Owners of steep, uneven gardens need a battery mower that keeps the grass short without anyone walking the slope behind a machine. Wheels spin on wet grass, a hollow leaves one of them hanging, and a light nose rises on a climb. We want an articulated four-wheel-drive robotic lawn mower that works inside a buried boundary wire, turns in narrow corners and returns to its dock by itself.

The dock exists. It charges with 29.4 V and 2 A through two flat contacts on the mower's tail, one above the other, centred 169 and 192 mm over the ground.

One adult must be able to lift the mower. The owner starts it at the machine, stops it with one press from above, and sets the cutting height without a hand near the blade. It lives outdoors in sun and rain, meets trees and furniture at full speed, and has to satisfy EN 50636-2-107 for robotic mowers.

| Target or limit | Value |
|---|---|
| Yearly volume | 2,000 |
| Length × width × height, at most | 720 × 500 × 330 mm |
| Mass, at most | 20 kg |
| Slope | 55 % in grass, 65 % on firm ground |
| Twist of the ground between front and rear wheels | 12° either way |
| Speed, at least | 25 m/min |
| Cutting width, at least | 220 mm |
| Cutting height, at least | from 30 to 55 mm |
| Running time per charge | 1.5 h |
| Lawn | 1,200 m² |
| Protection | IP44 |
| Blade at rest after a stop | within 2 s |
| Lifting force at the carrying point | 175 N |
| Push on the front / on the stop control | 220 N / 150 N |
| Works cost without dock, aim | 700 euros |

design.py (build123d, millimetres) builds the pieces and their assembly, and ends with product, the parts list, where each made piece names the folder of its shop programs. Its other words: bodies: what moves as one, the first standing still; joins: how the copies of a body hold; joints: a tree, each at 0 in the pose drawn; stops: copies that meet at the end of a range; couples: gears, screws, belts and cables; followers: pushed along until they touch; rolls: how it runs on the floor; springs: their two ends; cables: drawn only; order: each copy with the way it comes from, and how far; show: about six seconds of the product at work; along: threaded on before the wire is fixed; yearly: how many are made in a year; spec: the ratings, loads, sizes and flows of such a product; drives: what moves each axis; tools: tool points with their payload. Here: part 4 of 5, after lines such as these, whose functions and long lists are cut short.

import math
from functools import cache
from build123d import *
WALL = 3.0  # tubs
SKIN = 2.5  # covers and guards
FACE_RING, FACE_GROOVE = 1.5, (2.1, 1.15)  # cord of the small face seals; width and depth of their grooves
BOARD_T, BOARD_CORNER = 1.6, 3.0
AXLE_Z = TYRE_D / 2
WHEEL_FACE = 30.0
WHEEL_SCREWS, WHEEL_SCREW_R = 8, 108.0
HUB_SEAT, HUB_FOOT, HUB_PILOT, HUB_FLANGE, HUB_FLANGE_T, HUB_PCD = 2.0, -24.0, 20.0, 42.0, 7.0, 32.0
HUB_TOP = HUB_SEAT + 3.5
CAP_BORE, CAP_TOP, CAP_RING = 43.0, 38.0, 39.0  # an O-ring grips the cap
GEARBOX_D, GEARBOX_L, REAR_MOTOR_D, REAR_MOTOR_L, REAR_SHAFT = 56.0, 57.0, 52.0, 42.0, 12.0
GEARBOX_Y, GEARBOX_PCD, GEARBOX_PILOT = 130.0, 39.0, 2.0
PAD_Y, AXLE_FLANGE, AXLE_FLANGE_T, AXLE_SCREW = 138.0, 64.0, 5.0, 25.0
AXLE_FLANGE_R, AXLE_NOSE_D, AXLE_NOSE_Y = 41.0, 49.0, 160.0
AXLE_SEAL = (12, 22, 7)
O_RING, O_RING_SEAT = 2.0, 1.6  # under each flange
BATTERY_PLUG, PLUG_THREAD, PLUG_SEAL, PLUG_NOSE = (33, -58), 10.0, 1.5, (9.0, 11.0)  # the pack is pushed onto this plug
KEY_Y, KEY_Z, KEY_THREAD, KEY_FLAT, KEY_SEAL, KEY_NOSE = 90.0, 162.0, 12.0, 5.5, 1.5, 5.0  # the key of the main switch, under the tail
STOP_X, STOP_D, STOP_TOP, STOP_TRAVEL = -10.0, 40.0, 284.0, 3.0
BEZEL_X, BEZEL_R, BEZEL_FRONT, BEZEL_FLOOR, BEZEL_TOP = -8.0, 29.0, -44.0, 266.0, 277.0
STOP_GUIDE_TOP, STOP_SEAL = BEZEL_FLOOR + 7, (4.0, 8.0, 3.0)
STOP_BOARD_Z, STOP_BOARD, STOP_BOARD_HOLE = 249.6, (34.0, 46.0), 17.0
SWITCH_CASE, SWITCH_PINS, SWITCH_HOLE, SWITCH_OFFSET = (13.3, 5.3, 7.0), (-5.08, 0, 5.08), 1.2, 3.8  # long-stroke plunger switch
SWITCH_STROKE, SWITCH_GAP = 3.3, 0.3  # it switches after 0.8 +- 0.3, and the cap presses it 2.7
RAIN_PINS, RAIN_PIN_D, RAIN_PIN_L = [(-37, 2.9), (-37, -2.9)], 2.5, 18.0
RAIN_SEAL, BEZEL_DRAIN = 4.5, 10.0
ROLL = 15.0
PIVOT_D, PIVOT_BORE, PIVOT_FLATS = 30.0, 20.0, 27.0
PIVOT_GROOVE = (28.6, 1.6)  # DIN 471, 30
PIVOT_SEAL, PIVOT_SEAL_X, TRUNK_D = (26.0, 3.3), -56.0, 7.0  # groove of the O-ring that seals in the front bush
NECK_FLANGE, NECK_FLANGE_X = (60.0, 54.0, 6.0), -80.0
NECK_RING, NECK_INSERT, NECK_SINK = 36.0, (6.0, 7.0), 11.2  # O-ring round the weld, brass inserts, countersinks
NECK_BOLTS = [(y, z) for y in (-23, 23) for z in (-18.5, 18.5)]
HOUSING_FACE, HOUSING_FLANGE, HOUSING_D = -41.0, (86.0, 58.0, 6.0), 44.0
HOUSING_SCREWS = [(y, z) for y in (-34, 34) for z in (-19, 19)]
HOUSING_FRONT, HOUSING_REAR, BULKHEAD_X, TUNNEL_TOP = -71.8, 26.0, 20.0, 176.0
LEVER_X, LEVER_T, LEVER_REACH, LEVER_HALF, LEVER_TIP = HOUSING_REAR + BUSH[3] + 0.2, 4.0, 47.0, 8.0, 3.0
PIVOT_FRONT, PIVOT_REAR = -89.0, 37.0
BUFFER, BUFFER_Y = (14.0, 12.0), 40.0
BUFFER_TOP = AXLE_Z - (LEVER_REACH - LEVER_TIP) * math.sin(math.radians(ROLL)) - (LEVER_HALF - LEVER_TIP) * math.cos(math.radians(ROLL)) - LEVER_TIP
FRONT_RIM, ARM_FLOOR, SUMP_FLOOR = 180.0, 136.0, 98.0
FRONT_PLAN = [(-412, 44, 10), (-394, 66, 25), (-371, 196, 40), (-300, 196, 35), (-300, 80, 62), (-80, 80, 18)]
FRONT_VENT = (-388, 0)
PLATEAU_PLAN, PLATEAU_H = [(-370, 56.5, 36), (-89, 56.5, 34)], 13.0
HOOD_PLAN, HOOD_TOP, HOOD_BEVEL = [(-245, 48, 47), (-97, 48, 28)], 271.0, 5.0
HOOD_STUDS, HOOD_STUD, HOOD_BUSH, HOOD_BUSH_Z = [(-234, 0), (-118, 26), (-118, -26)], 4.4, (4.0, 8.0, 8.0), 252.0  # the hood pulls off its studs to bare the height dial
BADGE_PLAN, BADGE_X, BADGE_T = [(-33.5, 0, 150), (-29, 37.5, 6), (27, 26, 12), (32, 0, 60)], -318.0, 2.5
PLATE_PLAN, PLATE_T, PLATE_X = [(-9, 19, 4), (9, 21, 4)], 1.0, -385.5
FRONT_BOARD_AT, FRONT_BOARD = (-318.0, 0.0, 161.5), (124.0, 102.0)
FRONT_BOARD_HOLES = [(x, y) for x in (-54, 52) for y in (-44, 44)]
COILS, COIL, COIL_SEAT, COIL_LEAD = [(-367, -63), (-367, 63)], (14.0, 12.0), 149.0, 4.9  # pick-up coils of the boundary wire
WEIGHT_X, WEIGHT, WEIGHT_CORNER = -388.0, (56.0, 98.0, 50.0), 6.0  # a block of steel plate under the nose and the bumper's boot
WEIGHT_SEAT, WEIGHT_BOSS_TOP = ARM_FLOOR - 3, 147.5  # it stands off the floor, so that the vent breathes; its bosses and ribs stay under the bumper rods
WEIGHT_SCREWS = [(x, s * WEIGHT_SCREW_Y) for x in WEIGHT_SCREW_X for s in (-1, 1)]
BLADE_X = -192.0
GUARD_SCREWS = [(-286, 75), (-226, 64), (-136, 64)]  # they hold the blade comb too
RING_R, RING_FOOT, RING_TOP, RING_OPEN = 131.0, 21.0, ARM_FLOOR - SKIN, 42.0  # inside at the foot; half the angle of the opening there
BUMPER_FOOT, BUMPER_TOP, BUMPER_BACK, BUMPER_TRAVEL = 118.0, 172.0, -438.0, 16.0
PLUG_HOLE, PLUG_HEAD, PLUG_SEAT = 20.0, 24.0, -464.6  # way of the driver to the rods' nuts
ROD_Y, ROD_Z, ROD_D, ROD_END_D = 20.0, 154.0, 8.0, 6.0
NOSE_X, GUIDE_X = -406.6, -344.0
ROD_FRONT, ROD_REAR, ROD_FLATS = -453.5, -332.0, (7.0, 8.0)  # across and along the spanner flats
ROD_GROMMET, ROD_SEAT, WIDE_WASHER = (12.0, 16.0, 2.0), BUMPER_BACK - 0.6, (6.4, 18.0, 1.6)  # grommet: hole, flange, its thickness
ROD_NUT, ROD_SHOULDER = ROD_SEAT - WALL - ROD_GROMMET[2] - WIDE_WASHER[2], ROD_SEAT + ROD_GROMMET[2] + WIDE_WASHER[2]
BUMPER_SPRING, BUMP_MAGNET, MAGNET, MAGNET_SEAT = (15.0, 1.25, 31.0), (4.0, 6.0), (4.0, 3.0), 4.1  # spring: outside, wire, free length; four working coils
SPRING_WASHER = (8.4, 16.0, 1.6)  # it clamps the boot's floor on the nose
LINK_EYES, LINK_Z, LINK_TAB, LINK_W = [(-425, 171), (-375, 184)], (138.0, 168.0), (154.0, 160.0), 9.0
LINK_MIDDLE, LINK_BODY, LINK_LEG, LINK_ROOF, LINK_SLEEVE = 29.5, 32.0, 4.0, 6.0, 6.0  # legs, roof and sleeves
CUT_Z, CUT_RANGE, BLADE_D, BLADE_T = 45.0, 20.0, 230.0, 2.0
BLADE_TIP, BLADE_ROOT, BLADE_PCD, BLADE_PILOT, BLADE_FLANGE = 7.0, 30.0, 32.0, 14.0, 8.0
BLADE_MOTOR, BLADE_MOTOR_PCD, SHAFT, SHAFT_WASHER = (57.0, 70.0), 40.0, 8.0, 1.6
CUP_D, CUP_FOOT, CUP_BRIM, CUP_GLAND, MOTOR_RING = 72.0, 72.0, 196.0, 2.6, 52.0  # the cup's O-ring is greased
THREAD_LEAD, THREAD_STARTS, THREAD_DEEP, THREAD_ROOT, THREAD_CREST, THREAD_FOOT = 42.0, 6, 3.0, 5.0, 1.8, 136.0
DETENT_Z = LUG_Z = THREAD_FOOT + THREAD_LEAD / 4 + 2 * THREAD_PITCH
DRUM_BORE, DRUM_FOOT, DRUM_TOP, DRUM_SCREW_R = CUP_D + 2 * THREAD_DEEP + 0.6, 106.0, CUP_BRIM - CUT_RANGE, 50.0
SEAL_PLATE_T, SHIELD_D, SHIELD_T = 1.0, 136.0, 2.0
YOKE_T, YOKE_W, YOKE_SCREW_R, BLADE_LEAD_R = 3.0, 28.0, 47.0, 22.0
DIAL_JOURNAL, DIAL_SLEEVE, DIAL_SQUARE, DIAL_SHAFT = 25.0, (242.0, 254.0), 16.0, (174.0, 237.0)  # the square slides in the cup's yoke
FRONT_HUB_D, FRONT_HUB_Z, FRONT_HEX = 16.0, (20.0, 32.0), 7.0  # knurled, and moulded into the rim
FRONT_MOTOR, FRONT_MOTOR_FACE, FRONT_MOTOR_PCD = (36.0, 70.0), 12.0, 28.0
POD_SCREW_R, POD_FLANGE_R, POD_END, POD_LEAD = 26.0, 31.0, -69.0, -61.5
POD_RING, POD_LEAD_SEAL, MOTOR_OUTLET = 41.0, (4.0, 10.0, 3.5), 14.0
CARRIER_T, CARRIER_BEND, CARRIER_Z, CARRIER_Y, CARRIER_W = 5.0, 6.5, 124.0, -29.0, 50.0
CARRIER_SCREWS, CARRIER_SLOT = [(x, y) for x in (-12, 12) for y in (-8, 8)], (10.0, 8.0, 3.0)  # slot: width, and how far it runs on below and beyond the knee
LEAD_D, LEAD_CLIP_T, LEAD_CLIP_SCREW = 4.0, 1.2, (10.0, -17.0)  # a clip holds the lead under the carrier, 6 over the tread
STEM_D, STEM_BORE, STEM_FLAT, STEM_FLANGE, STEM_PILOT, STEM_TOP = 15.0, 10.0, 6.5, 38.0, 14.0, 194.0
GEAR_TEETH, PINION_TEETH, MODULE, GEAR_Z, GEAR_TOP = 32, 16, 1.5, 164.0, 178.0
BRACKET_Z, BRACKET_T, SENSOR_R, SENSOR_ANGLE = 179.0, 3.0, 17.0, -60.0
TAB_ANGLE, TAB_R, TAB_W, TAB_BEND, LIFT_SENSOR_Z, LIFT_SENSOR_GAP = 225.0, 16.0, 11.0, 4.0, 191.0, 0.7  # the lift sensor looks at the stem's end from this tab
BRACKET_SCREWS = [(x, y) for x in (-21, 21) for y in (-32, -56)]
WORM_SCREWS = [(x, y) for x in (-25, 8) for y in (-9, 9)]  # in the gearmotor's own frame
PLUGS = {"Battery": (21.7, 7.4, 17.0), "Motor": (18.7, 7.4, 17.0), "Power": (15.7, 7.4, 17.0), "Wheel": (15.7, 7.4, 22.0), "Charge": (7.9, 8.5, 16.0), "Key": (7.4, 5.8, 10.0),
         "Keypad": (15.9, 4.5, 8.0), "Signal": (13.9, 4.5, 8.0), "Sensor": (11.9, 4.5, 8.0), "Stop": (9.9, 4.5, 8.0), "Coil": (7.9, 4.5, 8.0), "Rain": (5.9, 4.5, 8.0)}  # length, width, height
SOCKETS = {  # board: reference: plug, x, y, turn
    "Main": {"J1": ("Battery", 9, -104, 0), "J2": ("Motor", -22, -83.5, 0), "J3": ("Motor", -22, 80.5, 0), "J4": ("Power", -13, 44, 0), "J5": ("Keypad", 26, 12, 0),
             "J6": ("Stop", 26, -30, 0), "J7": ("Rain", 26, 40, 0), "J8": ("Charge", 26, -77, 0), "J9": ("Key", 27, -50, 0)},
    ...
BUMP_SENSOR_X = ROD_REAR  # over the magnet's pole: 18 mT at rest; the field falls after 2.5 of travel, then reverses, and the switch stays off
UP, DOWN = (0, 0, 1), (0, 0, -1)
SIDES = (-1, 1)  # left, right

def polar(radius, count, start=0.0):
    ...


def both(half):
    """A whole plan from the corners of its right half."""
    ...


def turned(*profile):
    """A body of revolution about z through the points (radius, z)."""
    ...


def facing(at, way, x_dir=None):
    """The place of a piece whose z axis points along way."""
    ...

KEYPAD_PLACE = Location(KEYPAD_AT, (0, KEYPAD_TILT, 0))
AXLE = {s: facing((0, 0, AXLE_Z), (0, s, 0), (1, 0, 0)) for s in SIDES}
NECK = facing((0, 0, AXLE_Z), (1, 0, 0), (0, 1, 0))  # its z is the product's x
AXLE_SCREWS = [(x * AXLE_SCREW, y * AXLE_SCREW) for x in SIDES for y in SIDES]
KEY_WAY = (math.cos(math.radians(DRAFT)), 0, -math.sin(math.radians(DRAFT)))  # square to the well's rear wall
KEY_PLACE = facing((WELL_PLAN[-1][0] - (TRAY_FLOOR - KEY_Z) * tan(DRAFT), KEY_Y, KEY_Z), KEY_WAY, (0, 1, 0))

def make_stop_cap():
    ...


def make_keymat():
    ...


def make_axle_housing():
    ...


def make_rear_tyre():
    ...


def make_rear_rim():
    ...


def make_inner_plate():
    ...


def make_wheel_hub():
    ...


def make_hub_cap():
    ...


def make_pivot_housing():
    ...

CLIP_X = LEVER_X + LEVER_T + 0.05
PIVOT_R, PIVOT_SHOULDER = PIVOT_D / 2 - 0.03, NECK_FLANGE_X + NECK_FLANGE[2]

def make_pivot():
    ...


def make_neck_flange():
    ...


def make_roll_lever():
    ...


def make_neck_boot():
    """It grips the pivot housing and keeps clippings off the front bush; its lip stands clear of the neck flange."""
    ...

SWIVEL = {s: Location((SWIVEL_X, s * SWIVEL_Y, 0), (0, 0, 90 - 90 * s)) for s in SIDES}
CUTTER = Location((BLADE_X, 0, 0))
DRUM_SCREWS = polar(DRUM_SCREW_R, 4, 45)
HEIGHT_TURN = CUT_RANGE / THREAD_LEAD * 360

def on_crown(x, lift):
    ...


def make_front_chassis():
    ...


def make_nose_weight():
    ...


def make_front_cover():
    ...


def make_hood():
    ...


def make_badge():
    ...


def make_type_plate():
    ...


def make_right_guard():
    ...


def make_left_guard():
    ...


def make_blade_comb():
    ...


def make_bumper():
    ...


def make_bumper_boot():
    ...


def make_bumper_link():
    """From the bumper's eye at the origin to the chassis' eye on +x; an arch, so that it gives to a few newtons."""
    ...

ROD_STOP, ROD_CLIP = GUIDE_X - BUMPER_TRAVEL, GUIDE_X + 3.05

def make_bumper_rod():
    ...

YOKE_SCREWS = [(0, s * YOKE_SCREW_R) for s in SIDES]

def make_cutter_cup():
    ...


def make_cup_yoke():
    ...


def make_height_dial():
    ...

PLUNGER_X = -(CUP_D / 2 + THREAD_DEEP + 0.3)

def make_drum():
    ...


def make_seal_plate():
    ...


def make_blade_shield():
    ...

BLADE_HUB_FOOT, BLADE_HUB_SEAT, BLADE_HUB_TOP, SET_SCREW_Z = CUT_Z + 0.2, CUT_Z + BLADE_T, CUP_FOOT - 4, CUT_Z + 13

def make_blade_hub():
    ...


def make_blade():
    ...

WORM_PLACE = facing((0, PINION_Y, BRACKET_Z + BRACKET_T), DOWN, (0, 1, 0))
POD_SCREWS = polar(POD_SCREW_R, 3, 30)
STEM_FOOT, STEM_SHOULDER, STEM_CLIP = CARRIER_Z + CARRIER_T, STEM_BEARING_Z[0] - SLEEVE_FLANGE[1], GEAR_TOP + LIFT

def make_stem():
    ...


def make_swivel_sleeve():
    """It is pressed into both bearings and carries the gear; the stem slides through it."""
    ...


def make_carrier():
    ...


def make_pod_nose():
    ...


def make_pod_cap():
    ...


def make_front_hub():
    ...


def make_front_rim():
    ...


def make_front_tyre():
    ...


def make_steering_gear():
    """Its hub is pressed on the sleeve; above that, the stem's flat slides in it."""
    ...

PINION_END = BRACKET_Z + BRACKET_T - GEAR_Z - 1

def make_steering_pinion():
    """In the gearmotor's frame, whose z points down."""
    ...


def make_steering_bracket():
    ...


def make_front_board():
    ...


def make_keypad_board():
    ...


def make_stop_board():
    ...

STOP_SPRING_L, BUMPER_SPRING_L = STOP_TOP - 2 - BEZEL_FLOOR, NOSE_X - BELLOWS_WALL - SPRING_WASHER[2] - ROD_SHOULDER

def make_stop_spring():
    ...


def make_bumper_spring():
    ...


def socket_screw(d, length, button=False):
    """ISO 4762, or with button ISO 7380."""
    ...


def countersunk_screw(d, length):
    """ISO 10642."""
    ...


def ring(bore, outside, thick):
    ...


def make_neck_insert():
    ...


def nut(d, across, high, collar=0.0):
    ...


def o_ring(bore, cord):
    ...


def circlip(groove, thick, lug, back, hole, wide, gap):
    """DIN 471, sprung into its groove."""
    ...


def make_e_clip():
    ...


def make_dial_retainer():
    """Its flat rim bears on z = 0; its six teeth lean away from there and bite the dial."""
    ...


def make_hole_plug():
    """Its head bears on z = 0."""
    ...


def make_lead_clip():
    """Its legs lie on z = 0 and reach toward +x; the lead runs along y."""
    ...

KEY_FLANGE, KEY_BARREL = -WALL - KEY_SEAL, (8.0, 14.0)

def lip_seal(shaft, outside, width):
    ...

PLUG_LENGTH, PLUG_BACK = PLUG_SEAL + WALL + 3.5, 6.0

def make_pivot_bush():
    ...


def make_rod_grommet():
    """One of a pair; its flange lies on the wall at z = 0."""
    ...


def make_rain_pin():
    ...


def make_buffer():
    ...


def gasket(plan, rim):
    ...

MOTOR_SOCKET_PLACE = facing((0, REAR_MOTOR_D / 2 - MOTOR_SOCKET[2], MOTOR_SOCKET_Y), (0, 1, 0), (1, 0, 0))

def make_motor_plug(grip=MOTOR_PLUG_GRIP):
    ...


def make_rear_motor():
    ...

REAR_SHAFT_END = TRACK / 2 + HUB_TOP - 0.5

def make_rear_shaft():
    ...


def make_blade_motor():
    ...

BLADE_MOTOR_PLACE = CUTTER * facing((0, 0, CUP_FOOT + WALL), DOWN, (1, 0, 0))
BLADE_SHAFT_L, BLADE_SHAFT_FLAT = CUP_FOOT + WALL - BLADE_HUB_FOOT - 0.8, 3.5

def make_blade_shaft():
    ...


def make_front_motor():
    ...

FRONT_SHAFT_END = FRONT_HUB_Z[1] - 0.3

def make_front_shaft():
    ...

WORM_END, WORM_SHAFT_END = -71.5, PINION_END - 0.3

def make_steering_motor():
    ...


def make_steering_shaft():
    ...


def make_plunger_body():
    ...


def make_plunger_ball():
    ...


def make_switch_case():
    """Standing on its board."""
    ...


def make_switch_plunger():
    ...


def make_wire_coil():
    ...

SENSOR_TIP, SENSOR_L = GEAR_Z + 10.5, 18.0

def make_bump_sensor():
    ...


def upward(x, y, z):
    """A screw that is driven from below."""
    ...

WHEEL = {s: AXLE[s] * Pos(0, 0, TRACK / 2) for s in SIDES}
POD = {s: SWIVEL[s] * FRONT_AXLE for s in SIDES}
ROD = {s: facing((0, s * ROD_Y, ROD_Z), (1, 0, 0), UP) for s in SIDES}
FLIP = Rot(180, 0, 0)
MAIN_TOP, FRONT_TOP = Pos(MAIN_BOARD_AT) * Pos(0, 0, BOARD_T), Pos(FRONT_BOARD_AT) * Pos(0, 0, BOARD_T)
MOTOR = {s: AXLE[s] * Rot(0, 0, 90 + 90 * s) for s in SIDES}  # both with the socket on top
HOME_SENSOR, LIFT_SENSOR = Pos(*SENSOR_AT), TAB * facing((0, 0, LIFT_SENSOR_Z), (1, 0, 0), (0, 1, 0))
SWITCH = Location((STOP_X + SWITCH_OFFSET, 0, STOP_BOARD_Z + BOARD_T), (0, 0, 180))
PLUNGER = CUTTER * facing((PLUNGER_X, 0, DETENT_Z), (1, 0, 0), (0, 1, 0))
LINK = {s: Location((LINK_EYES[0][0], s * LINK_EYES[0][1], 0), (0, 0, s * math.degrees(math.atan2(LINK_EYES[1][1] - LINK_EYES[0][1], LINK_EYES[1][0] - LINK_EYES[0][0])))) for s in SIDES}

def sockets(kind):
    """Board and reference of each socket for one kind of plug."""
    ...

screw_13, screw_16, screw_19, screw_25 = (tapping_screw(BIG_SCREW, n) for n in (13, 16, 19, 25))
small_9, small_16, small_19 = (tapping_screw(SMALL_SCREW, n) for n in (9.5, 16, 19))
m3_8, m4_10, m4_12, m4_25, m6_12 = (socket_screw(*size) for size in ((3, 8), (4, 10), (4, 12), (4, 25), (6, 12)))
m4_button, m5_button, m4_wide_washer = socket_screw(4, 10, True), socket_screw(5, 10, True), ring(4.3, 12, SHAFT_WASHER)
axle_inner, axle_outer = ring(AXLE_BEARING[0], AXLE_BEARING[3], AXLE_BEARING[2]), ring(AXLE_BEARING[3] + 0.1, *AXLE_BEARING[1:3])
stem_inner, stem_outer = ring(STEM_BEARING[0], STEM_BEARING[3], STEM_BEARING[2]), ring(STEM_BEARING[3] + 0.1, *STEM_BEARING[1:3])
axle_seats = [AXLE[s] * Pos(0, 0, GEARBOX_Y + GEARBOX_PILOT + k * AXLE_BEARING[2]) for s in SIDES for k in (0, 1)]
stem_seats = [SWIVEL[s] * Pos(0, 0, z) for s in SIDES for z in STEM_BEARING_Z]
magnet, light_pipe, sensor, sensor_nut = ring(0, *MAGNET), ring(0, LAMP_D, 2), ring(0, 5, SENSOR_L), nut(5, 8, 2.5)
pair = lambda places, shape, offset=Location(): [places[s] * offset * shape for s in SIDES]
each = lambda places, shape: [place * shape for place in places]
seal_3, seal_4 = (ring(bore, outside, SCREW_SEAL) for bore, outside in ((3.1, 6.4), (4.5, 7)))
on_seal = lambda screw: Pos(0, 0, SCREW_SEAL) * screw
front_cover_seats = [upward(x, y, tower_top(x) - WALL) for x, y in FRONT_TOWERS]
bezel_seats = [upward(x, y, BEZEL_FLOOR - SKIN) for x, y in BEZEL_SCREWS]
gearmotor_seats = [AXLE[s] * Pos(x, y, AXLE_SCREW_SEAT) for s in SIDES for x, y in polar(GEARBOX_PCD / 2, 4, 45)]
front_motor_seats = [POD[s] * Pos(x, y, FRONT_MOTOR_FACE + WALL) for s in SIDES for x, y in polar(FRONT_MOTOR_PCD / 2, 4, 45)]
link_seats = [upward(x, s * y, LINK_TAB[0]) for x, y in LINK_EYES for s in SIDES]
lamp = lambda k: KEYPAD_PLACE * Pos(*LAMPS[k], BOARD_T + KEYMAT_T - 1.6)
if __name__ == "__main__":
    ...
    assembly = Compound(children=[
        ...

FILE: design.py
        *each(bezel_seats, on_seal(small_9)),  # Bezel screw
        *each([upward(x, y, BEZEL_FLOOR) for x, y in RAIN_PINS], ring(RAIN_PIN_D, RAIN_SEAL, SKIN)),  # Electrode seal
        upward(STOP_X, 0, STOP_GUIDE_TOP) * ring(*STOP_SEAL),  # Stop seal-1
        *each([Pos(x, y, BEZEL_TOP) for x, y in RAIN_PINS], make_rain_pin()),  # Rain electrode
        Pos(STOP_X, 0) * make_stop_cap(),  # Stop cap-1
        Pos(STOP_X, 0, BEZEL_FLOOR) * make_stop_spring(),  # Stop spring-1
        Pos(STOP_X, 0, STOP_BOARD_Z) * make_stop_board(),  # Stop board-1
        *each([upward(STOP_X, s * STOP_BOARD_HOLE, STOP_BOARD_Z) for s in SIDES], small_9),  # Stop board screw
        SWITCH * make_switch_case(),  # Stop switch-1
        SWITCH * make_switch_plunger(),  # Stop switch plunger-1
        KEYPAD_PLACE * make_keypad_board(),  # Keypad board-1
        KEYPAD_PLACE * Pos(0, 0, BOARD_T) * make_keymat(),  # Keymat-1
        lamp(0) * light_pipe,  # Amber light pipe-1
        *each([lamp(1), lamp(2)], light_pipe),  # Green light pipe

        *pair(MOTOR, make_rear_motor()),  # Rear gearmotor
        *pair(MOTOR, make_motor_plug(), MOTOR_SOCKET_PLACE),  # Motor plug
        *pair(AXLE, make_rear_shaft()),  # Rear gearmotor shaft
        *pair(AXLE, make_axle_housing()),  # Axle housing
        *each(axle_seats, axle_outer),  # Axle bearing outer ring
        *each(axle_seats, axle_inner),  # Axle bearing inner ring
        *pair(AXLE, lip_seal(*AXLE_SEAL), Pos(0, 0, AXLE_NOSE_Y - 0.6) * FLIP),  # Axle seal
        *pair(AXLE, o_ring(GEARBOX_D, O_RING), Pos(0, 0, PAD_Y - O_RING_SEAT / 2)),  # Axle O-ring
        *each(gearmotor_seats, seal_4),  # Gearmotor screw seal
        *each(gearmotor_seats, on_seal(m4_25)),  # Gearmotor screw
        *each([AXLE[s] * Pos(x, y, PAD_Y + AXLE_FLANGE_T) for s in SIDES for x, y in AXLE_SCREWS], screw_16),  # Axle housing screw
        *pair(WHEEL, make_rear_tyre()),  # Rear tyre
        *pair(WHEEL, make_rear_rim()),  # Rear rim
        *pair(WHEEL, make_inner_plate()),  # Inner plate
        *pair(WHEEL, make_wheel_hub()),  # Wheel hub
        *pair(WHEEL, make_hub_cap()),  # Hub cap
        *pair(WHEEL, o_ring(CAP_RING, O_RING), Pos(0, 0, CAP_TOP - 13)),  # Cap O-ring
        *each([WHEEL[s] * Pos(x, y, WHEEL_FACE - 3.5) for s in SIDES for x, y in polar(WHEEL_SCREW_R, WHEEL_SCREWS, 22.5)], screw_16),  # Rim screw
        *each([WHEEL[s] * Pos(x, y, HUB_SEAT + WALL) for s in SIDES for x, y in polar(HUB_PCD / 2, 4)], m4_10),  # Hub screw
        *pair(WHEEL, ring(*WIDE_WASHER), Pos(0, 0, HUB_TOP)),  # Axle washer
        *pair(WHEEL, m6_12, Pos(0, 0, HUB_TOP + WIDE_WASHER[2])),  # Axle screw

        NECK * make_pivot_housing(),  # Pivot housing-1
        NECK * Pos(0, 0, HOUSING_FACE + O_RING_SEAT / 2) * o_ring(HOUSING_D, O_RING),  # Housing O-ring-1
        *each([NECK * upward(y, z, HOUSING_FACE - 2.5) for y, z in HOUSING_SCREWS], screw_13),  # Pivot housing screw
        *each([NECK * upward(0, 0, HOUSING_FRONT), NECK * Pos(0, 0, HOUSING_REAR)], make_pivot_bush()),  # Pivot bush
        NECK * make_neck_boot(),  # Neck boot-1
        NECK * make_pivot(),  # Pivot-1
        NECK * Pos(0, 0, NECK_FLANGE_X) * make_neck_flange(),  # Neck flange-1
        NECK * Pos(0, 0, NECK_FLANGE_X - O_RING_SEAT / 2) * o_ring(NECK_RING, O_RING),  # Neck O-ring-1
        NECK * Pos(0, 0, PIVOT_SEAL_X + PIVOT_SEAL[1] / 2) * o_ring(25, 2.5),  # Pivot O-ring-1
        *each([NECK * Pos(0, 0, PIVOT_FRONT), NECK * upward(0, 0, PIVOT_REAR)], ring(TRUNK_D, PIVOT_BORE + 1.5, 10)),  # Trunk grommet
        *each([NECK * Pos(y, z, NECK_FLANGE_X) for y, z in NECK_BOLTS], make_neck_insert()),  # Neck insert
        *each([NECK * Pos(y, z, PIVOT_SHOULDER) for y, z in NECK_BOLTS], countersunk_screw(5, 12)),  # Neck bolt
        NECK * Pos(0, 0, LEVER_X) * make_roll_lever(),  # Roll lever-1
        NECK * Pos(0, 0, CLIP_X) * circlip(PIVOT_GROOVE[0], 1.5, 5, 3.5, 2, 4, 4.2),  # Pivot circlip-1
        *each([Pos(LEVER_X + LEVER_T / 2, s * BUFFER_Y, BUFFER_TOP - BUFFER[1]) for s in SIDES], make_buffer()),  # Roll buffer

        Location() * make_front_chassis(),  # Front chassis-1
        Pos(*FRONT_VENT, ARM_FLOOR + WALL) * ring(0, 12, 0.3),  # Front vent-1
        Pos(WEIGHT_X, 0, WEIGHT_SEAT - WEIGHT[2]) * make_nose_weight(),  # Nose weight-1

        *each([upward(x, y, WEIGHT_SEAT) for x, y in WEIGHT_SCREWS], make_neck_insert()),  # Weight insert
        *each([upward(x, y, WEIGHT_SEAT - WEIGHT[2]) for x, y in WEIGHT_SCREWS], socket_screw(5, 60)),  # Weight screw
        Location() * make_front_cover(),  # Front cover-1
        Location() * gasket(both(FRONT_PLAN), FRONT_RIM),  # Front gasket-1
        *each(front_cover_seats, seal_4),  # Front cover screw seal
        *each(front_cover_seats, on_seal(screw_16)),  # Front cover screw
        Location() * make_hood(),  # Hood-1
        *each([Pos(x, y, HOOD_BUSH_Z) for x, y in HOOD_STUDS], ring(*HOOD_BUSH)),  # Hood bush
        CUTTER * make_height_dial(),  # Height dial-1
        CUTTER * Pos(0, 0, DIAL_SLEEVE[1] - O_RING / 2 - 0.35) * o_ring(DIAL_JOURNAL, O_RING),  # Dial O-ring-1
        CUTTER * upward(0, 0, DIAL_SLEEVE[0] - 0.1) * make_dial_retainer(),  # Dial retainer-1
        on_crown(BADGE_X, PLATEAU_H - 1.5) * Pos(0, 0, 2.5) * make_badge(),  # Badge-1
        on_crown(PLATE_X, -0.5) * make_type_plate(),  # Type plate-1
        Location() * make_left_guard(),  # Left guard-1
        Location() * make_right_guard(),  # Right guard-1
        CUTTER * make_blade_comb(),  # Blade comb-1
        *each([upward(x, s * y, RING_TOP - WALL) for s in SIDES for x, y in GUARD_SCREWS], screw_19),  # Guard screw
        Pos(FRONT_BOARD_AT) * make_front_board(),  # Front board-1
        *each([FRONT_TOP * Pos(x, y) for x, y in FRONT_BOARD_HOLES], small_9),  # Front board screw
        *each([Pos(BUMP_SENSOR_X, s * ROD_Y, FRONT_BOARD_AT[2]) for s in SIDES], make_bump_sensor()),  # Bump sensor
        *each([Pos(x, y, COIL_SEAT) for x, y in COILS], make_wire_coil()),  # Wire coil
        *each([Pos(x, y, COIL_SEAT + COIL[1]) for x, y in COILS], small_19),  # Coil screw

        Location() * make_bumper(),  # Bumper-1
        *each([facing((PLUG_SEAT, s * ROD_Y, ROD_Z), (-1, 0, 0)) for s in SIDES], make_hole_plug()),  # Hole plug
        facing((BUMPER_BACK, 0, ROD_Z), (1, 0, 0), (0, 1, 0)) * make_bumper_boot(),  # Bumper boot-1
        *pair(ROD, make_bumper_rod()),  # Bumper rod
        *each([ROD[s] * place for place in (upward(0, 0, ROD_SEAT - WALL), Pos(0, 0, ROD_SEAT)) for s in SIDES], make_rod_grommet()),  # Rod grommet
        *pair(ROD, ring(6.2, ROD_D, WALL + 2 * ROD_GROMMET[2]), Pos(0, 0, ROD_NUT + WIDE_WASHER[2])),  # Rod sleeve
        *each([ROD[s] * place for place in (Pos(0, 0, ROD_NUT), upward(0, 0, ROD_SHOULDER)) for s in SIDES], ring(*WIDE_WASHER)),  # Rod washer
        *pair(ROD, nut(6, 10, 5.2, 1.8), upward(0, 0, ROD_NUT)),  # Rod nut
        *pair(ROD, make_bumper_spring(), Pos(0, 0, ROD_SHOULDER)),  # Bumper spring
        *pair(ROD, ring(*SPRING_WASHER), Pos(0, 0, ROD_SHOULDER + BUMPER_SPRING_L)),  # Spring washer
        *pair(ROD, make_e_clip(), Pos(0, 0, ROD_CLIP + 0.05)),  # Rod clip
        *pair(ROD, ring(0, *BUMP_MAGNET), upward(0, 0, ROD_REAR)),  # Bump magnet
        *pair(LINK, make_bumper_link()),  # Bumper link
        *each([seat * FLIP for seat in link_seats], ring(4.3, LINK_SLEEVE, LINK_TAB[1] - LINK_TAB[0])),  # Link sleeve
        *each(link_seats, screw_16),  # Link screw

        CUTTER * make_drum(),  # Drum-1
        CUTTER * Pos(0, 0, DRUM_FOOT - SEAL_PLATE_T) * make_seal_plate(),  # Seal plate-1
        CUTTER * Pos(0, 0, SUMP_FLOOR + WALL + 2) * o_ring(CUP_D - 1, 3),  # Cup O-ring-1
        *each([CUTTER * Pos(x, y, DRUM_FOOT + WALL) for x, y in DRUM_SCREWS], screw_13),  # Drum screw
        PLUNGER * make_plunger_body(),  # Detent plunger-1
        PLUNGER * make_plunger_ball(),  # Detent ball-1
        CUTTER * make_cutter_cup(),  # Cutter cup-1
        CUTTER * Pos(0, 0, CUP_BRIM + WALL) * make_cup_yoke(),  # Cup yoke-1
        *each([CUTTER * Pos(x, y, CUP_BRIM + WALL + YOKE_T) for x, y in YOKE_SCREWS], small_9),  # Yoke screw
        CUTTER * Pos(0, 0, CUP_FOOT + WALL - FACE_GROOVE[1] / 2) * o_ring(MOTOR_RING, FACE_RING),  # Motor O-ring-1
        CUTTER * make_blade_shield(),  # Blade shield-1
        BLADE_MOTOR_PLACE * make_blade_motor(),  # Blade motor-1
        BLADE_MOTOR_PLACE * make_blade_shaft(),  # Blade motor shaft-1
        *each([CUTTER * upward(x, y, CUP_FOOT - SHIELD_T) for x, y in polar(BLADE_MOTOR_PCD / 2, 4, 45)], m4_12),  # Blade motor screw
        CUTTER * make_blade_hub(),  # Blade hub-1
        CUTTER * facing((BLADE_SHAFT_FLAT + 6, 0, SET_SCREW_Z), (1, 0, 0)) * (Part() + turned((0, -6), (1.9, -6), (2.5, -5.4), (2.5, 0), (1.3, 0), (1.3, -2.3), (0, -2.3))),  # Hub set screw-1
        *each([CUTTER * upward(0, 0, BLADE_HUB_FOOT)] + [POD[s] * Pos(0, 0, FRONT_HUB_Z[1]) for s in SIDES], m4_wide_washer),  # Shaft washer
        *each([CUTTER * upward(0, 0, BLADE_HUB_FOOT - SHAFT_WASHER)] + [POD[s] * Pos(0, 0, FRONT_HUB_Z[1] + SHAFT_WASHER) for s in SIDES], m4_button),  # Shaft screw
        CUTTER * Pos(0, 0, CUT_Z) * make_blade(),  # Blade-1
        *each([CUTTER * upward(x, y, CUT_Z) for x, y in polar(BLADE_PCD / 2, 4, 45)], m5_button),  # Blade screw

        *each(stem_seats, stem_outer),  # Stem bearing outer ring
        *each(stem_seats, stem_inner),  # Stem bearing inner ring
        *pair(SWIVEL, make_swivel_sleeve()),  # Swivel sleeve
        *pair(SWIVEL, make_stem()),  # Stem
        *pair(SWIVEL, make_carrier()),  # Carrier
        *each([SWIVEL[s] * upward(x, y, CARRIER_Z) for s in SIDES for x, y in CARRIER_SCREWS], m4_10),  # Carrier screw
        *pair(SWIVEL, make_lead_clip(), upward(0, LEAD_CLIP_SCREW[1], CARRIER_Z)),  # Lead clip
        *pair(SWIVEL, socket_screw(4, 6, True), upward(*LEAD_CLIP_SCREW, CARRIER_Z - 2 * LEAD_CLIP_T)),  # Lead clip screw
        *pair(SWIVEL, make_steering_gear()),  # Steering gear
        *pair(SWIVEL, magnet, HOME_SENSOR * Pos(0, 0, GEAR_Z + 6)),  # Steering magnet
        *pair(SWIVEL, circlip(14.3, 1, 3.6, 2.2, 1.7, 3.4, 3.3), Location((0, 0, STEM_CLIP), (0, 0, 180))),  # Stem circlip
        *pair(SWIVEL, ring(LEAD_D, STEM_BORE + 1, 8), Pos(0, 0, STEM_TOP - 9)),  # Stem grommet
        *pair(SWIVEL, make_steering_bracket(), Pos(0, 0, BRACKET_Z)),  # Steering bracket
        *each([SWIVEL[s] * Pos(x, y, BRACKET_Z + BRACKET_T) for s in SIDES for x, y in BRACKET_SCREWS], small_9),  # Bracket screw
        *pair(SWIVEL, sensor, HOME_SENSOR * Pos(0, 0, SENSOR_TIP)),  # Steering sensor
        *pair(SWIVEL, sensor, LIFT_SENSOR * Pos(0, 0, STEM_D / 2 + LIFT_SENSOR_GAP)),  # Lift sensor
        *each([SWIVEL[s] * axis * face for s in SIDES for axis, z in ((HOME_SENSOR, BRACKET_Z), (LIFT_SENSOR, TAB_R)) for face in (upward(0, 0, z), Pos(0, 0, z + BRACKET_T))], sensor_nut),  # Sensor nut
        *pair(SWIVEL, make_steering_motor(), WORM_PLACE),  # Steering gearmotor
        *pair(SWIVEL, make_steering_shaft(), WORM_PLACE),  # Steering gearmotor shaft
        *pair(SWIVEL, make_steering_pinion(), WORM_PLACE),  # Steering pinion
        *pair(SWIVEL, ring(3.2, 9, 0.8), WORM_PLACE * Pos(0, 0, PINION_END)),  # Pinion washer
        *pair(SWIVEL, m3_8, WORM_PLACE * Pos(0, 0, PINION_END + 0.8)),  # Pinion screw
        *each([SWIVEL[s] * WORM_PLACE * Pos(x, y, BRACKET_T) for s in SIDES for x, y in WORM_SCREWS], m3_8),  # Steering motor screw
        *pair(POD, make_pod_nose()),  # Pod nose
        *pair(POD, make_pod_cap()),  # Pod cap
        *each([POD[s] * upward(x, y, CARRIER_Y - CARRIER_T - WALL) for s in SIDES for x, y in POD_SCREWS], small_16),  # Pod screw
        *pair(POD, make_front_motor()),  # Front gearmotor
        *pair(POD, make_front_shaft()),  # Front gearmotor shaft
        *each(front_motor_seats, seal_3),  # Front motor screw seal
        *each(front_motor_seats, on_seal(m3_8)),  # Front motor screw
        *each([POD[s] * Pos(0, 0, z) for s in SIDES for z in (CARRIER_Y + FACE_GROOVE[1] / 2, CARRIER_Y - CARRIER_T - FACE_GROOVE[1] / 2)], o_ring(POD_RING, FACE_RING)),  # Pod O-ring
        *pair(POD, ring(*POD_LEAD_SEAL), facing((0, FRONT_MOTOR[0] / 2, POD_LEAD), (0, 1, 0))),  # Pod lead seal
        *pair(POD, lip_seal(SHAFT, 16, 4), Pos(0, 0, FRONT_MOTOR_FACE + 6.4) * FLIP),  # Pod seal
        *pair(POD, make_front_rim()),  # Front rim
        *pair(POD, make_front_hub()),  # Front hub
        *pair(POD, make_front_tyre()),  # Front tyre
    ])


# ================================================================ the product
GLOSS, MATT, RUBBER = "#161616 plastic", "#2b2b2b plastic", "black rubber"
NAME = {-1: "left", 1: "right"}
AHEAD, ASTERN = (-1, 0, 0), (1, 0, 0)


def made(name, material, finish, **more):
    return {name: {"folder": name.lower().replace(" ", "_"), "material": material, "finish": finish, **more}}


def bought(what, *names, **more):
    return {name: {"bought": what, **more} for name in names}


def stainless(what, *names):
    return bought(what, *names, material="stainless steel", finish="stainless steel")


def locked(what, *names):
    return stainless(f"{what} with locking patch", *names)


def copies(name, first, last=None):
    """Names of the copies first to last, or of 1 to first."""
    return [f"{name}-{k}" for k in (range(first, last + 1) if last else range(1, first + 1))]


def of(side, name, count=1):
    """The copies on one side: the left ones come first."""
    return copies(name, 1 + count * (side > 0), count * (1 + (side > 0)))


def one(side, name):
    return of(side, name)[0]


def tapped(d, pitch, places, z0, z1):
    return [{"male": False, "d": d, "pitch": pitch, "from": [x, y, z0], "to": [x, y, z1]} for x, y in places]


def put(names, way=None, travel=0.0, **more):
    return {"put": [names] if isinstance(names, str) else names, **({"from": way, "travel": travel} if way else {}), **more}


def point(place, *at):
    return tuple((place * Pos(*at)).position)


def way(place, *along):
    return tuple(Vector(point(place, *along)) - place.position)


REAR_MOTOR_NAME = "brushless planetary gear motor 56 mm, 24 V 2.6 A, 65:1, 32 rpm, 12 N m, Hall sensors, thermistor, socket in the end cap, shaft to order"
FRONT_MOTOR_NAME = "brushless planetary gear motor 36 mm, 24 V 1.25 A, 51:1, 85 rpm, 2 N m, Hall sensors, lead with round 9 mm plug, shaft to order"
BLADE_MOTOR_NAME = "brushless motor 57 mm, 24 V 80 W 4.3 A, 2850 rpm, 0.27 N m, Hall sensors, thermistor, sealed bearings, shaft to order"
WORM_MOTOR_NAME = "worm gear motor 24 V 30 rpm, 0.5 N m, 46 x 32, tapped shaft 6 mm, with encoder"
AXLE_BEARING_NAME, STEM_BEARING_NAME = "sealed ball bearing 6001-2RS, 12 x 28 x 8", "sealed ball bearing 6804-2RS, 20 x 32 x 7"
SWITCH_NAME = "sealed long-stroke plunger switch 13.3 x 5.3 x 7, changeover, 3.3 mm of travel, for boards"
KEY_NAME = "sealed key switch M12 x 0.75, 24 V 1 A, two positions, the key comes out when off"
PLUNGER_NAME = "ball plunger M6 x 14, slot, stainless, with locking patch, 11 to 18 N"
PLUG_NAMES = {  # name, grams
    "Battery": ("Micro-Fit 3.0 header with plug, 12 ways, 8.5 A", 4.2), "Motor": ("Micro-Fit 3.0 header with plug, 10 ways, 8.5 A", 3.6), "Power": ("Micro-Fit 3.0 header with plug, 8 ways, 8.5 A", 3),
    "Wheel": ("board socket with round keyed plug 9 mm, 8 ways, 5 A", 3), "Charge": ("JST VH header with plug, 2 ways, 10 A", 1.2), "Key": ("JST XH header with plug, 2 ways, 3 A", 0.4),
    **{kind: (f"JST PH header with plug, {ways} ways, 2 A", ways / 10) for ways, kind in enumerate(("Rain", "Coil", "Stop", "Sensor", "Signal", "Keypad"), 2)},
}
SENSOR_THREAD = [{"male": True, "d": 5, "pitch": 0.8, "from": [0, 0, 0], "to": [0, 0, SENSOR_L]}]

PIECES = {
    **made("Rear tub", "ABS", MATT), **made("Rear cover", "ASA", GLOSS), **made("Tail grip", "ASA", "#383838 plastic"), **made("Grip liner", "ASA", "#383838 plastic"), **made("Battery lid", "ABS", MATT),
    **made("Battery pad", "foam", "grey foam"), **made("Charging contact", "stainless steel 304", "stainless steel"),
    **made("Stop bezel", "ASA", GLOSS), **made("Stop cap", "PC", "#d81e28 plastic"), **made("Stop spring", "stainless steel 304", "stainless steel"),
    **made("Keymat", "rubber EPDM", "#0c0c0c rubber"),
    **made("Main board", "FR4", "green"), **made("Front board", "FR4", "green"), **made("Keypad board", "FR4", "green"), **made("Stop board", "FR4", "green"),
    **made("Axle housing", "aluminium 6061-T6", "black paint"), **made("Rear tyre", "rubber NR", "#2e2e2e rubber"), **made("Rear rim", "PA6-GF30", MATT),
    **made("Inner plate", "PA6-GF30", MATT), **made("Hub cap", "ASA", GLOSS),
    **made("Wheel hub", "aluminium 6061-T6", "aluminium", threads=tapped(4, 0.7, polar(HUB_PCD / 2, 4), HUB_SEAT, HUB_SEAT - HUB_FLANGE_T)),
    **made("Pivot housing", "aluminium A380", "black paint"), **made("Pivot", "stainless steel 304", "stainless steel"), **made("Neck flange", "stainless steel 304", "black paint"),
    **made("Roll lever", "stainless steel 304", "stainless steel"), **made("Neck boot", "rubber EPDM", RUBBER),
    **made("Front chassis", "PP-GF30", MATT), **made("Front cover", "ASA", GLOSS), **made("Hood", "ASA", "#303030 plastic"), **made("Badge", "ABS", "chrome"),
    **made("Nose weight", "mild steel S235", "black paint"),
    **made("Type plate", "aluminium 5052-H32", "aluminium"), **made("Left guard", "PP", MATT), **made("Right guard", "PP", MATT), **made("Blade comb", "PP-GF30", MATT),
    **made("Bumper", "PP", MATT), **made("Bumper boot", "rubber EPDM", RUBBER), **made("Bumper link", "rubber EPDM", "#2b2b2b rubber"),
    **made("Bumper rod", "stainless steel 303", "stainless steel"), **made("Bumper spring", "stainless steel 304", "stainless steel"),
    **made("Drum", "acetal (POM)", "white plastic"), **made("Cutter cup", "PA6-GF30", MATT), **made("Seal plate", "stainless steel 304", "stainless steel"),
    **made("Height dial", "acetal (POM)", MATT), **made("Cup yoke", "aluminium 5052-H32", "aluminium"), **made("Blade shield", "aluminium A380", "aluminium"), **made("Blade hub", "aluminium 6061-T6", "aluminium"), **made("Blade", "stainless steel 420", "stainless steel"),
    **made("Stem", "stainless steel 303", "stainless steel"), **made("Carrier", "stainless steel 304", "stainless steel"), **made("Swivel sleeve", "acetal (POM)", "white plastic"), **made("Steering gear", "PA6-GF30", "#d9d2b8 plastic"),
    **made("Steering pinion", "PA6-GF30", "#d9d2b8 plastic"), **made("Steering bracket", "aluminium 5052-H32", "aluminium"), **made("Pod nose", "PA6-GF30", MATT), **made("Pod cap", "PA6-GF30", MATT),
    **made("Front rim", "PA6-GF30", MATT), **made("Front hub", "stainless steel 303", "stainless steel"), **made("Front tyre", "rubber NR", "#2e2e2e rubber"),

    **bought(REAR_MOTOR_NAME, "Rear gearmotor", material="steel", finish="steel", grams=1400, threads=tapped(4, 0.7, polar(GEARBOX_PCD / 2, 4, 45), GEARBOX_Y, GEARBOX_Y - 12)),
    **bought(REAR_MOTOR_NAME, "Rear gearmotor shaft", material="stainless steel", finish="steel", grams=65, threads=tapped(6, 1, [(0, 0)], REAR_SHAFT_END, REAR_SHAFT_END - 14)),
    **bought(FRONT_MOTOR_NAME, "Front gearmotor", material="steel", finish="steel", grams=360, threads=tapped(3, 0.5, polar(FRONT_MOTOR_PCD / 2, 4, 45), FRONT_MOTOR_FACE, FRONT_MOTOR_FACE - 7)),
    **bought(FRONT_MOTOR_NAME, "Front gearmotor shaft", material="stainless steel", finish="steel", grams=12, threads=tapped(4, 0.7, [(0, 0)], FRONT_SHAFT_END, FRONT_SHAFT_END - 11)),
    **bought(BLADE_MOTOR_NAME, "Blade motor", material="aluminium", finish="aluminium", grams=720, threads=tapped(4, 0.7, polar(BLADE_MOTOR_PCD / 2, 4, 45), 0, -9)),
    **bought(BLADE_MOTOR_NAME, "Blade motor shaft", material="stainless steel", finish="steel", grams=28, threads=tapped(4, 0.7, [(0, 0)], BLADE_SHAFT_L, BLADE_SHAFT_L - 11)),
    **bought(WORM_MOTOR_NAME, "Steering gearmotor", material="zinc alloy", finish="zinc alloy", grams=155, threads=tapped(3, 0.5, WORM_SCREWS, 0, -6)),
    **bought(WORM_MOTOR_NAME, "Steering gearmotor shaft", material="steel", finish="steel", grams=8, threads=tapped(3, 0.5, [(0, 0)], WORM_SHAFT_END, WORM_SHAFT_END - 9)),
    **bought("lithium-ion battery pack 25.9 V 5 Ah, 7s2p 18650, sealed, with protection board, 15 A fuse, thermistor and socket", "Battery", material="ABS", finish="blue plastic", grams=820),
    **bought("sealed push-on panel plug M10 x 0.75, 3 poles, 15 A", "Battery plug", material="PA6", finish="black plastic", grams=4, threads=[{"male": True, "d": PLUG_THREAD, "pitch": 0.75, "from": [0, 0, 0], "to": [0, 0, -PLUG_LENGTH]}]),
    **bought("thin panel nut M10x0.75, hexagon 12, 2 thick, brass", "Battery plug nut", material="brass", finish="nickel", grams=0.9, threads=tapped(PLUG_THREAD, 0.75, [(0, 0)], 0, 2)),
    **bought(KEY_NAME, "Key switch", material="zinc alloy", finish="chrome", grams=13, threads=[{"male": True, "d": KEY_THREAD, "pitch": 0.75, "from": [0, 0, KEY_FLANGE], "to": [0, 0, KEY_NOSE]}]),
    **bought(KEY_NAME, "Key", material="brass", finish="nickel", grams=10),
    **bought("thin panel nut M12x0.75, hexagon 14, 2.5 thick, brass", "Key switch nut", material="brass", finish="nickel", grams=1.2, threads=tapped(KEY_THREAD, 0.75, [(0, 0)], 0, 2.5)),
    **bought(SWITCH_NAME, "Stop switch", material="pbt", finish="black plastic", grams=0.7), **bought(SWITCH_NAME, "Stop switch plunger", material="acetal", finish="white plastic", grams=0.04),
    **bought(PLUNGER_NAME, "Detent plunger", material="stainless steel", finish="stainless steel", grams=2.4, threads=[{"male": True, "d": 6, "pitch": 1, "from": [0, 0, -14], "to": [0, 0, 0]}]),
    **bought(PLUNGER_NAME, "Detent ball", material="hardened stainless steel", finish="steel", grams=0.2),
    **{f"{kind} connector": {"bought": name, "material": "PA6", "finish": "white plastic" if "JST" in name else "black plastic", "grams": grams} for kind, (name, grams) in PLUG_NAMES.items()},
    **bought("keyed latching motor plug 16 x 7, 10 ways, 5 A, on its lead", "Motor plug", material="PA6", finish="black plastic", grams=2.5),
    **bought("insulated ring terminal M3, 0.5 to 1.5 mm2, red", "Ring terminal", material="copper", finish="red plastic", grams=0.55),
    **bought("pick-up coil 14 x 12, 100 mH, on a ferrite drum with 3.2 bore", "Wire coil", material="ferrite", finish="copper", grams=8),
    **bought("Hall switch M5 x 18, 3 to 24 V, with lead", "Steering sensor", material="stainless steel", finish="stainless steel", grams=4, threads=SENSOR_THREAD),
    **bought("inductive proximity switch M5 x 18, 10 to 30 V, reach 1.5 mm, NPN normally open, with lead", "Lift sensor", material="stainless steel", finish="stainless steel", grams=4, threads=SENSOR_THREAD),
    **bought("unipolar Hall switch DRV5023AJ, SOT-23, on at 12 mT at most", "Bump sensor", material="epoxy", finish="black plastic", grams=0.01),
    **bought("round-head rivet DIN 660 2.5 x 18, stainless", "Rain electrode", material="stainless steel", finish="stainless steel", grams=0.8),
    **bought("light pipe 3 x 2", "Amber light pipe", material="PC", finish="#f07818 plastic", grams=0.02), **bought("light pipe 3 x 2", "Green light pipe", material="PC", finish="#30c030 plastic", grams=0.02),
    **bought("MAGNET 4x6", "Bump magnet"), **bought("MAGNET 4x3", "Steering magnet"),
    **bought(AXLE_BEARING_NAME, "Axle bearing outer ring", material="bearing steel", finish="steel", grams=16), **bought(AXLE_BEARING_NAME, "Axle bearing inner ring", material="bearing steel", finish="steel", grams=6),
    **bought(STEM_BEARING_NAME, "Stem bearing outer ring", material="bearing steel", finish="steel", grams=13), **bought(STEM_BEARING_NAME, "Stem bearing inner ring", material="bearing steel", finish="steel", grams=6),
    **bought("flanged plain bush 30 x 34 x 26, flange 42, plastic", "Pivot bush", material="filled pa6 with solid lubricant", finish="dark grey plastic", grams=9),
    **bought("rotary shaft seal 12 x 22 x 7, type A, nbr", "Axle seal", material="rubber", finish=RUBBER, grams=4.1),
    **bought("rotary shaft seal 8 x 16 x 4, type A, nbr", "Pod seal", material="rubber", finish=RUBBER, grams=1.2),
    **bought("ORING 56x2", "Axle O-ring"), **bought("ORING 44x2", "Housing O-ring"), **bought("ORING 36x2", "Neck O-ring"), **bought("ORING 71x3", "Cup O-ring"),
    **bought("ORING 39x2", "Cap O-ring"), **bought("ORING 25x2.5", "Pivot O-ring"), **bought("ORING 25x2", "Dial O-ring"), **bought("ORING 52x1.5", "Motor O-ring"), **bought("ORING 41x1.5", "Pod O-ring"),
    **bought("self-centring bonded seal M3, 3.1 x 6.4 x 1, stainless and nitrile", "Bezel screw seal", "Front motor screw seal", material="stainless steel", finish="stainless steel", grams=0.15),
    **bought("self-centring bonded seal M4, 4.5 x 7 x 1, stainless and nitrile", "Rear cover screw seal", "Front cover screw seal", "Grip screw seal", "Gearmotor screw seal", material="stainless steel", finish="stainless steel", grams=0.15),
    **bought("bonded seal M12, 12.7 x 18 x 1.5, nitrile", "Key switch seal", material="stainless steel", finish="stainless steel", grams=1.2),
    **bought("bonded seal M10, 10.7 x 16 x 1.5, nitrile", "Battery plug seal", material="stainless steel", finish="stainless steel", grams=1),
    **bought("closed-cell silicone foam cord 3.5 mm, 950 long, bonded into a ring", "Rear gasket", material="silicone foam", finish="grey rubber", grams=4),
    **bought("closed-cell silicone foam cord 3.5 mm, 1240 long, bonded into a ring", "Front gasket", material="silicone foam", finish="grey rubber", grams=5),
    **bought("split cable seal 4 x 11 x 8", "Stem grommet", material="silicone", finish=RUBBER, grams=0.8), **bought("split cable seal 4 x 10 x 3.5", "Pod lead seal", material="silicone", finish=RUBBER, grams=0.3),
    **bought("split cable seal 7 x 21.5 x 10", "Trunk grommet", material="silicone", finish=RUBBER, grams=3.5), **bought("wire seal 2.5 x 4.5 x 2.5", "Electrode seal", material="silicone", finish=RUBBER, grams=0.03),
    **bought("cable seal for a 10 mm hole and two 2 mm wires", "Charge lead seal", material="silicone", finish=RUBBER, grams=0.7), **bought("rod wiper 4 x 8 x 3, nbr", "Stop seal", material="rubber", finish=RUBBER, grams=0.1),
    **bought("spacer sleeve 6.2 x 8 x 7", "Rod sleeve", material="stainless steel", finish="stainless steel", grams=1.1), **bought("spacer sleeve 4.3 x 6 x 6", "Link sleeve", material="stainless steel", finish="stainless steel", grams=0.65),
    **bought("self-adhesive vent membrane 12 mm, on a polyester carrier", "Vent", material="PET", finish="white plastic", grams=0.03),
    **bought("vent membrane 12 mm, on a polypropylene carrier for ultrasonic welding", "Front vent", material="PP", finish="white plastic", grams=0.03),
    **bought("half of a two-piece damping grommet 8 x 12 x 16", "Rod grommet", material="rubber", finish=RUBBER, grams=0.5),
    **bought("rubber bumper 14 x 12", "Roll buffer", material="rubber", finish=RUBBER, grams=2.2),
    **bought("rubber bush 4 x 8 x 8", "Hood bush", material="rubber", finish=RUBBER, grams=0.4),
    **bought("hole plug 20 mm, flat head 24, panel 0.8 to 3.2", "Hole plug", material="pa66", finish="black plastic", grams=1.3),
    **bought("nylon P-clip 4 mm, 10 wide, M4, black", "Lead clip", material="pa6", finish="black plastic", grams=0.55, flexible=True),
    **bought("push-on retaining clip for a 25 mm shaft, 41 x 0.4, stainless", "Dial retainer", material="stainless spring steel", finish="stainless steel", grams=2.5, flexible=True),
    **bought("shaft circlip DIN 471 30 x 1.5, groove 28.6 x 1.6", "Pivot circlip", material="spring steel", finish="blackened spring steel", grams=3.2, flexible=True),
    **bought("shaft circlip DIN 471 15 x 1, groove 14.3 x 1.1", "Stem circlip", material="spring steel", finish="blackened spring steel", grams=0.7, flexible=True),
    **bought("large washer DIN 9021 M6", "Axle washer", "Rod washer", material="stainless steel", finish="stainless steel", grams=2.8),
    **bought("thick washer DIN 7349 M4, 12 x 1.6", "Shaft washer", material="stainless steel", finish="stainless steel", grams=1.2),
    **bought("large washer DIN 9021 M3", "Pinion washer", material="stainless steel", finish="stainless steel", grams=0.35),
    **stainless("DIN6799 5", "Rod clip"), **stainless("ISO7040 M6", "Rod nut"), **stainless("ISO7089 M8", "Spring washer"),
    **stainless("ISO4032 M3", "Contact nut"), **stainless("STUD M3x10", "Contact stud"), **bought("ISO4035 M5", "Sensor nut"), **bought("INSERT M5x7", "Neck insert", "Weight insert"),
    **stainless("TAPPING 4.2x13", "Pivot housing screw", "Drum screw"), **stainless("TAPPING 4.2x19", "Guard screw"), **stainless("TAPPING 4.2x25", "Grip screw"), **stainless("TAPPING 2.9x16", "Pod screw"),
    **stainless("TAPPING 4.2x16", "Rear cover screw", "Lid screw", "Axle housing screw", "Rim screw", "Front cover screw", "Link screw"),
    **bought("TAPPING 2.9x9.5", "Main board screw", "Bezel screw", "Stop board screw", "Front board screw", "Bracket screw", "Yoke screw"), **bought("TAPPING 2.9x19", "Coil screw"),
    **locked("ISO4762 M3x8", "Steering motor screw", "Front motor screw", "Pinion screw"), **locked("ISO4762 M4x10", "Carrier screw", "Hub screw"), **locked("ISO4762 M4x12", "Blade motor screw"),
    **locked("ISO4762 M4x25", "Gearmotor screw"), **locked("ISO10642 M5x12", "Neck bolt"), **locked("ISO4762 M6x12", "Axle screw"), **locked("ISO4762 M5x60", "Weight screw"),
    **locked("ISO7380 M4x6", "Lead clip screw"), **locked("ISO7380 M4x10", "Shaft screw"), **locked("ISO7380 M5x10", "Blade screw"), **locked("ISO4026 M5x6", "Hub set screw"),
}

CONNECTORS = {board: [f"{kind} connector-{k}" for kind in PLUGS for k, (on, _) in enumerate(sockets(kind), 1) if on == board] for board in SOCKETS}

BODIES = {
    "rear": ["Rear tub-1"],
    "stop button": ["Stop cap-1"],
    "switch plunger": ["Stop switch plunger-1"],
    "key": ["Key-1"],
    "front": [f"{name}-1" for name in ("Pivot", "Pivot O-ring", "Neck flange", "Neck O-ring", "Roll lever", "Pivot circlip", "Front chassis", "Front cover", "Front gasket", "Badge", "Type plate", "Left guard", "Right guard",
                                       "Blade comb", "Front vent", "Nose weight", "Front board", "Bumper boot", "Drum", "Seal plate", "Cup O-ring", "Detent plunger", "Dial O-ring")]
    + [c for name, count in (("Trunk grommet", 2), ("Neck insert", 4), ("Neck bolt", 4), ("Front cover screw seal", 8), ("Front cover screw", 8), ("Guard screw", 6), ("Front board screw", 4), ("Bump sensor", 2),
                             ("Wire coil", 2), ("Coil screw", 2), ("Bumper link", 2), ("Bumper spring", 2), ("Spring washer", 2), ("Drum screw", 4), ("Stem bearing outer ring", 4), ("Steering bracket", 2),
                             ("Bracket screw", 8), ("Steering sensor", 2), ("Lift sensor", 2), ("Sensor nut", 8), ("Steering gearmotor", 2), ("Steering motor screw", 8), ("Weight insert", 4), ("Weight screw", 4))
       for c in copies(name, count)] + [*copies("Link sleeve", 3, 4), *copies("Link screw", 3, 4), *CONNECTORS["Front"]],
    "bumper": ["Bumper-1", *copies("Rod grommet", 4), *copies("Rod washer", 4)]
    + [c for name in ("Bumper rod", "Rod sleeve", "Rod nut", "Rod clip", "Bump magnet", "Link sleeve", "Link screw", "Hole plug") for c in copies(name, 2)],
    "hood": ["Hood-1", *copies("Hood bush", 3)],
    "dial": ["Height dial-1", "Dial retainer-1"],
    "cutter": ["Cutter cup-1", "Cup yoke-1", *copies("Yoke screw", 2), "Motor O-ring-1", "Blade shield-1", "Blade motor-1", *copies("Blade motor screw", 4)],
    "detent": ["Detent ball-1"],
    "blade": ["Blade motor shaft-1", "Blade hub-1", "Hub set screw-1", "Shaft washer-1", "Shaft screw-1", "Blade-1", *copies("Blade screw", 4)],
}
JOINS = [
    ["Battery pad-1", "Rear tub-1", "glue"], ["Vent-1", "Rear tub-1", "glue"], ["Front vent-1", "Front chassis-1", "weld"], ["Keypad board-1", "Rear cover-1", "glue"], ["Keymat-1", "Keypad board-1", "glue"],
    ["Badge-1", "Front cover-1", "glue"], ["Type plate-1", "Front cover-1", "glue"], ["Pivot-1", "Neck flange-1", "weld"], ["Neck boot-1", "Pivot housing-1", "press"],
    ["Stop switch-1", "Stop board-1", "solder"], ["Dial retainer-1", "Height dial-1", "clamp"], *[[c, "Hood-1", "press"] for c in copies("Hood bush", 3)], *[[c, "Bumper-1", "snap"] for c in copies("Hole plug", 2)],
    *[[c, f"{board} board-1", "solder"] for board in CONNECTORS for c in CONNECTORS[board]], *[[c, "Front board-1", "solder"] for c in copies("Bump sensor", 2)],
    *[[c, "Keymat-1", "press"] for c in ["Amber light pipe-1", *copies("Green light pipe", 2)]], *[[c, "Stop bezel-1", "glue"] for c in copies("Rain electrode", 2)],
    *[[c, "Rear tub-1", "press"] for c in ["Charge lead seal-1", *copies("Roll buffer", 2)]], *[[c, "Rear cover-1", "press"] for c in ["Stop seal-1", *copies("Electrode seal", 2)]],
    *[[c, "Pivot-1", "press"] for c in copies("Trunk grommet", 2)], *[[c, "Pivot housing-1", "press"] for c in copies("Pivot bush", 2)],
    *[[c, "Front chassis-1", "press"] for c in copies("Stem bearing outer ring", 4) + copies("Neck insert", 4) + copies("Weight insert", 4)], *[[one(s, "Front rim"), one(s, "Front hub"), "overmould"] for s in SIDES],
    *[[one(s, guest), one(s, host), "glue"] for s in SIDES for guest, host in (("Bump magnet", "Bumper rod"), ("Steering magnet", "Steering gear"))],
    *[[c, one(s, "Charging contact"), "press"] for s in SIDES for c in of(s, "Contact stud", 2)],
]
JOINTS = [
    {"name": "body roll", "type": "hinge", "on": "rear", "moves": "front", "at": (HOUSING_FACE, 0, AXLE_Z), "axis": ASTERN, "range": (-ROLL, ROLL), "holds_by": "load", "lifted": True},
    {"name": "stop", "type": "slide", "on": "rear", "moves": "stop button", "at": (STOP_X, 0, STOP_TOP), "axis": DOWN, "range": (0, STOP_TRAVEL)},
    {"name": "stop switch", "type": "slide", "on": "rear", "moves": "switch plunger", "at": point(SWITCH, SWITCH_OFFSET, 0, SWITCH_CASE[2]), "axis": DOWN, "range": (0, SWITCH_STROKE)},
    {"name": "key", "type": "hinge", "on": "rear", "moves": "key", "at": point(KEY_PLACE, 0, 0, 0), "axis": KEY_WAY, "range": (0, 90), "holds_by": ["Key switch-1", "Key-1"]},
    {"name": "bump", "type": "slide", "on": "front", "moves": "bumper", "at": (NOSE_X, 0, ROD_Z), "axis": ASTERN, "range": (0, BUMPER_TRAVEL)},
    {"name": "hood", "type": "slide", "on": "front", "moves": "hood", "at": (BLADE_X, 0, HOOD_TOP), "axis": UP, "range": (0, 40), "loose": True, "holds_by": ["Hood bush-1", "Front cover-1"]},
    {"name": "dial", "type": "hinge", "on": "front", "moves": "dial", "at": (BLADE_X, 0, DIAL_SLEEVE[1]), "axis": UP},
    {"name": "height", "type": "screw", "on": "front", "moves": "cutter", "at": (BLADE_X, 0, LUG_Z), "axis": UP, "pitch": THREAD_LEAD, "range": (-HEIGHT_TURN, HEIGHT_TURN), "holds_by": ["Cup O-ring-1", "Cutter cup-1"]},
    {"name": "detent", "type": "slide", "on": "front", "moves": "detent", "at": (BLADE_X + PLUNGER_X, 0, DETENT_Z), "axis": AHEAD, "range": (0, 1)},
    {"name": "blade", "type": "hinge", "on": "cutter", "moves": "blade", "at": (BLADE_X, 0, CUP_FOOT), "axis": DOWN},
]
DRIVES = [{"joint": "blade", "by": ["Blade motor-1", "Blade motor shaft-1"], "rated": 0.27, "peak": 0.38, "speed": 2850 * 6}]
COUPLES = [{"follows": "dial", "drive": "height", "ratio": 1, "between": ["Height dial-1", "Cup yoke-1"]}]
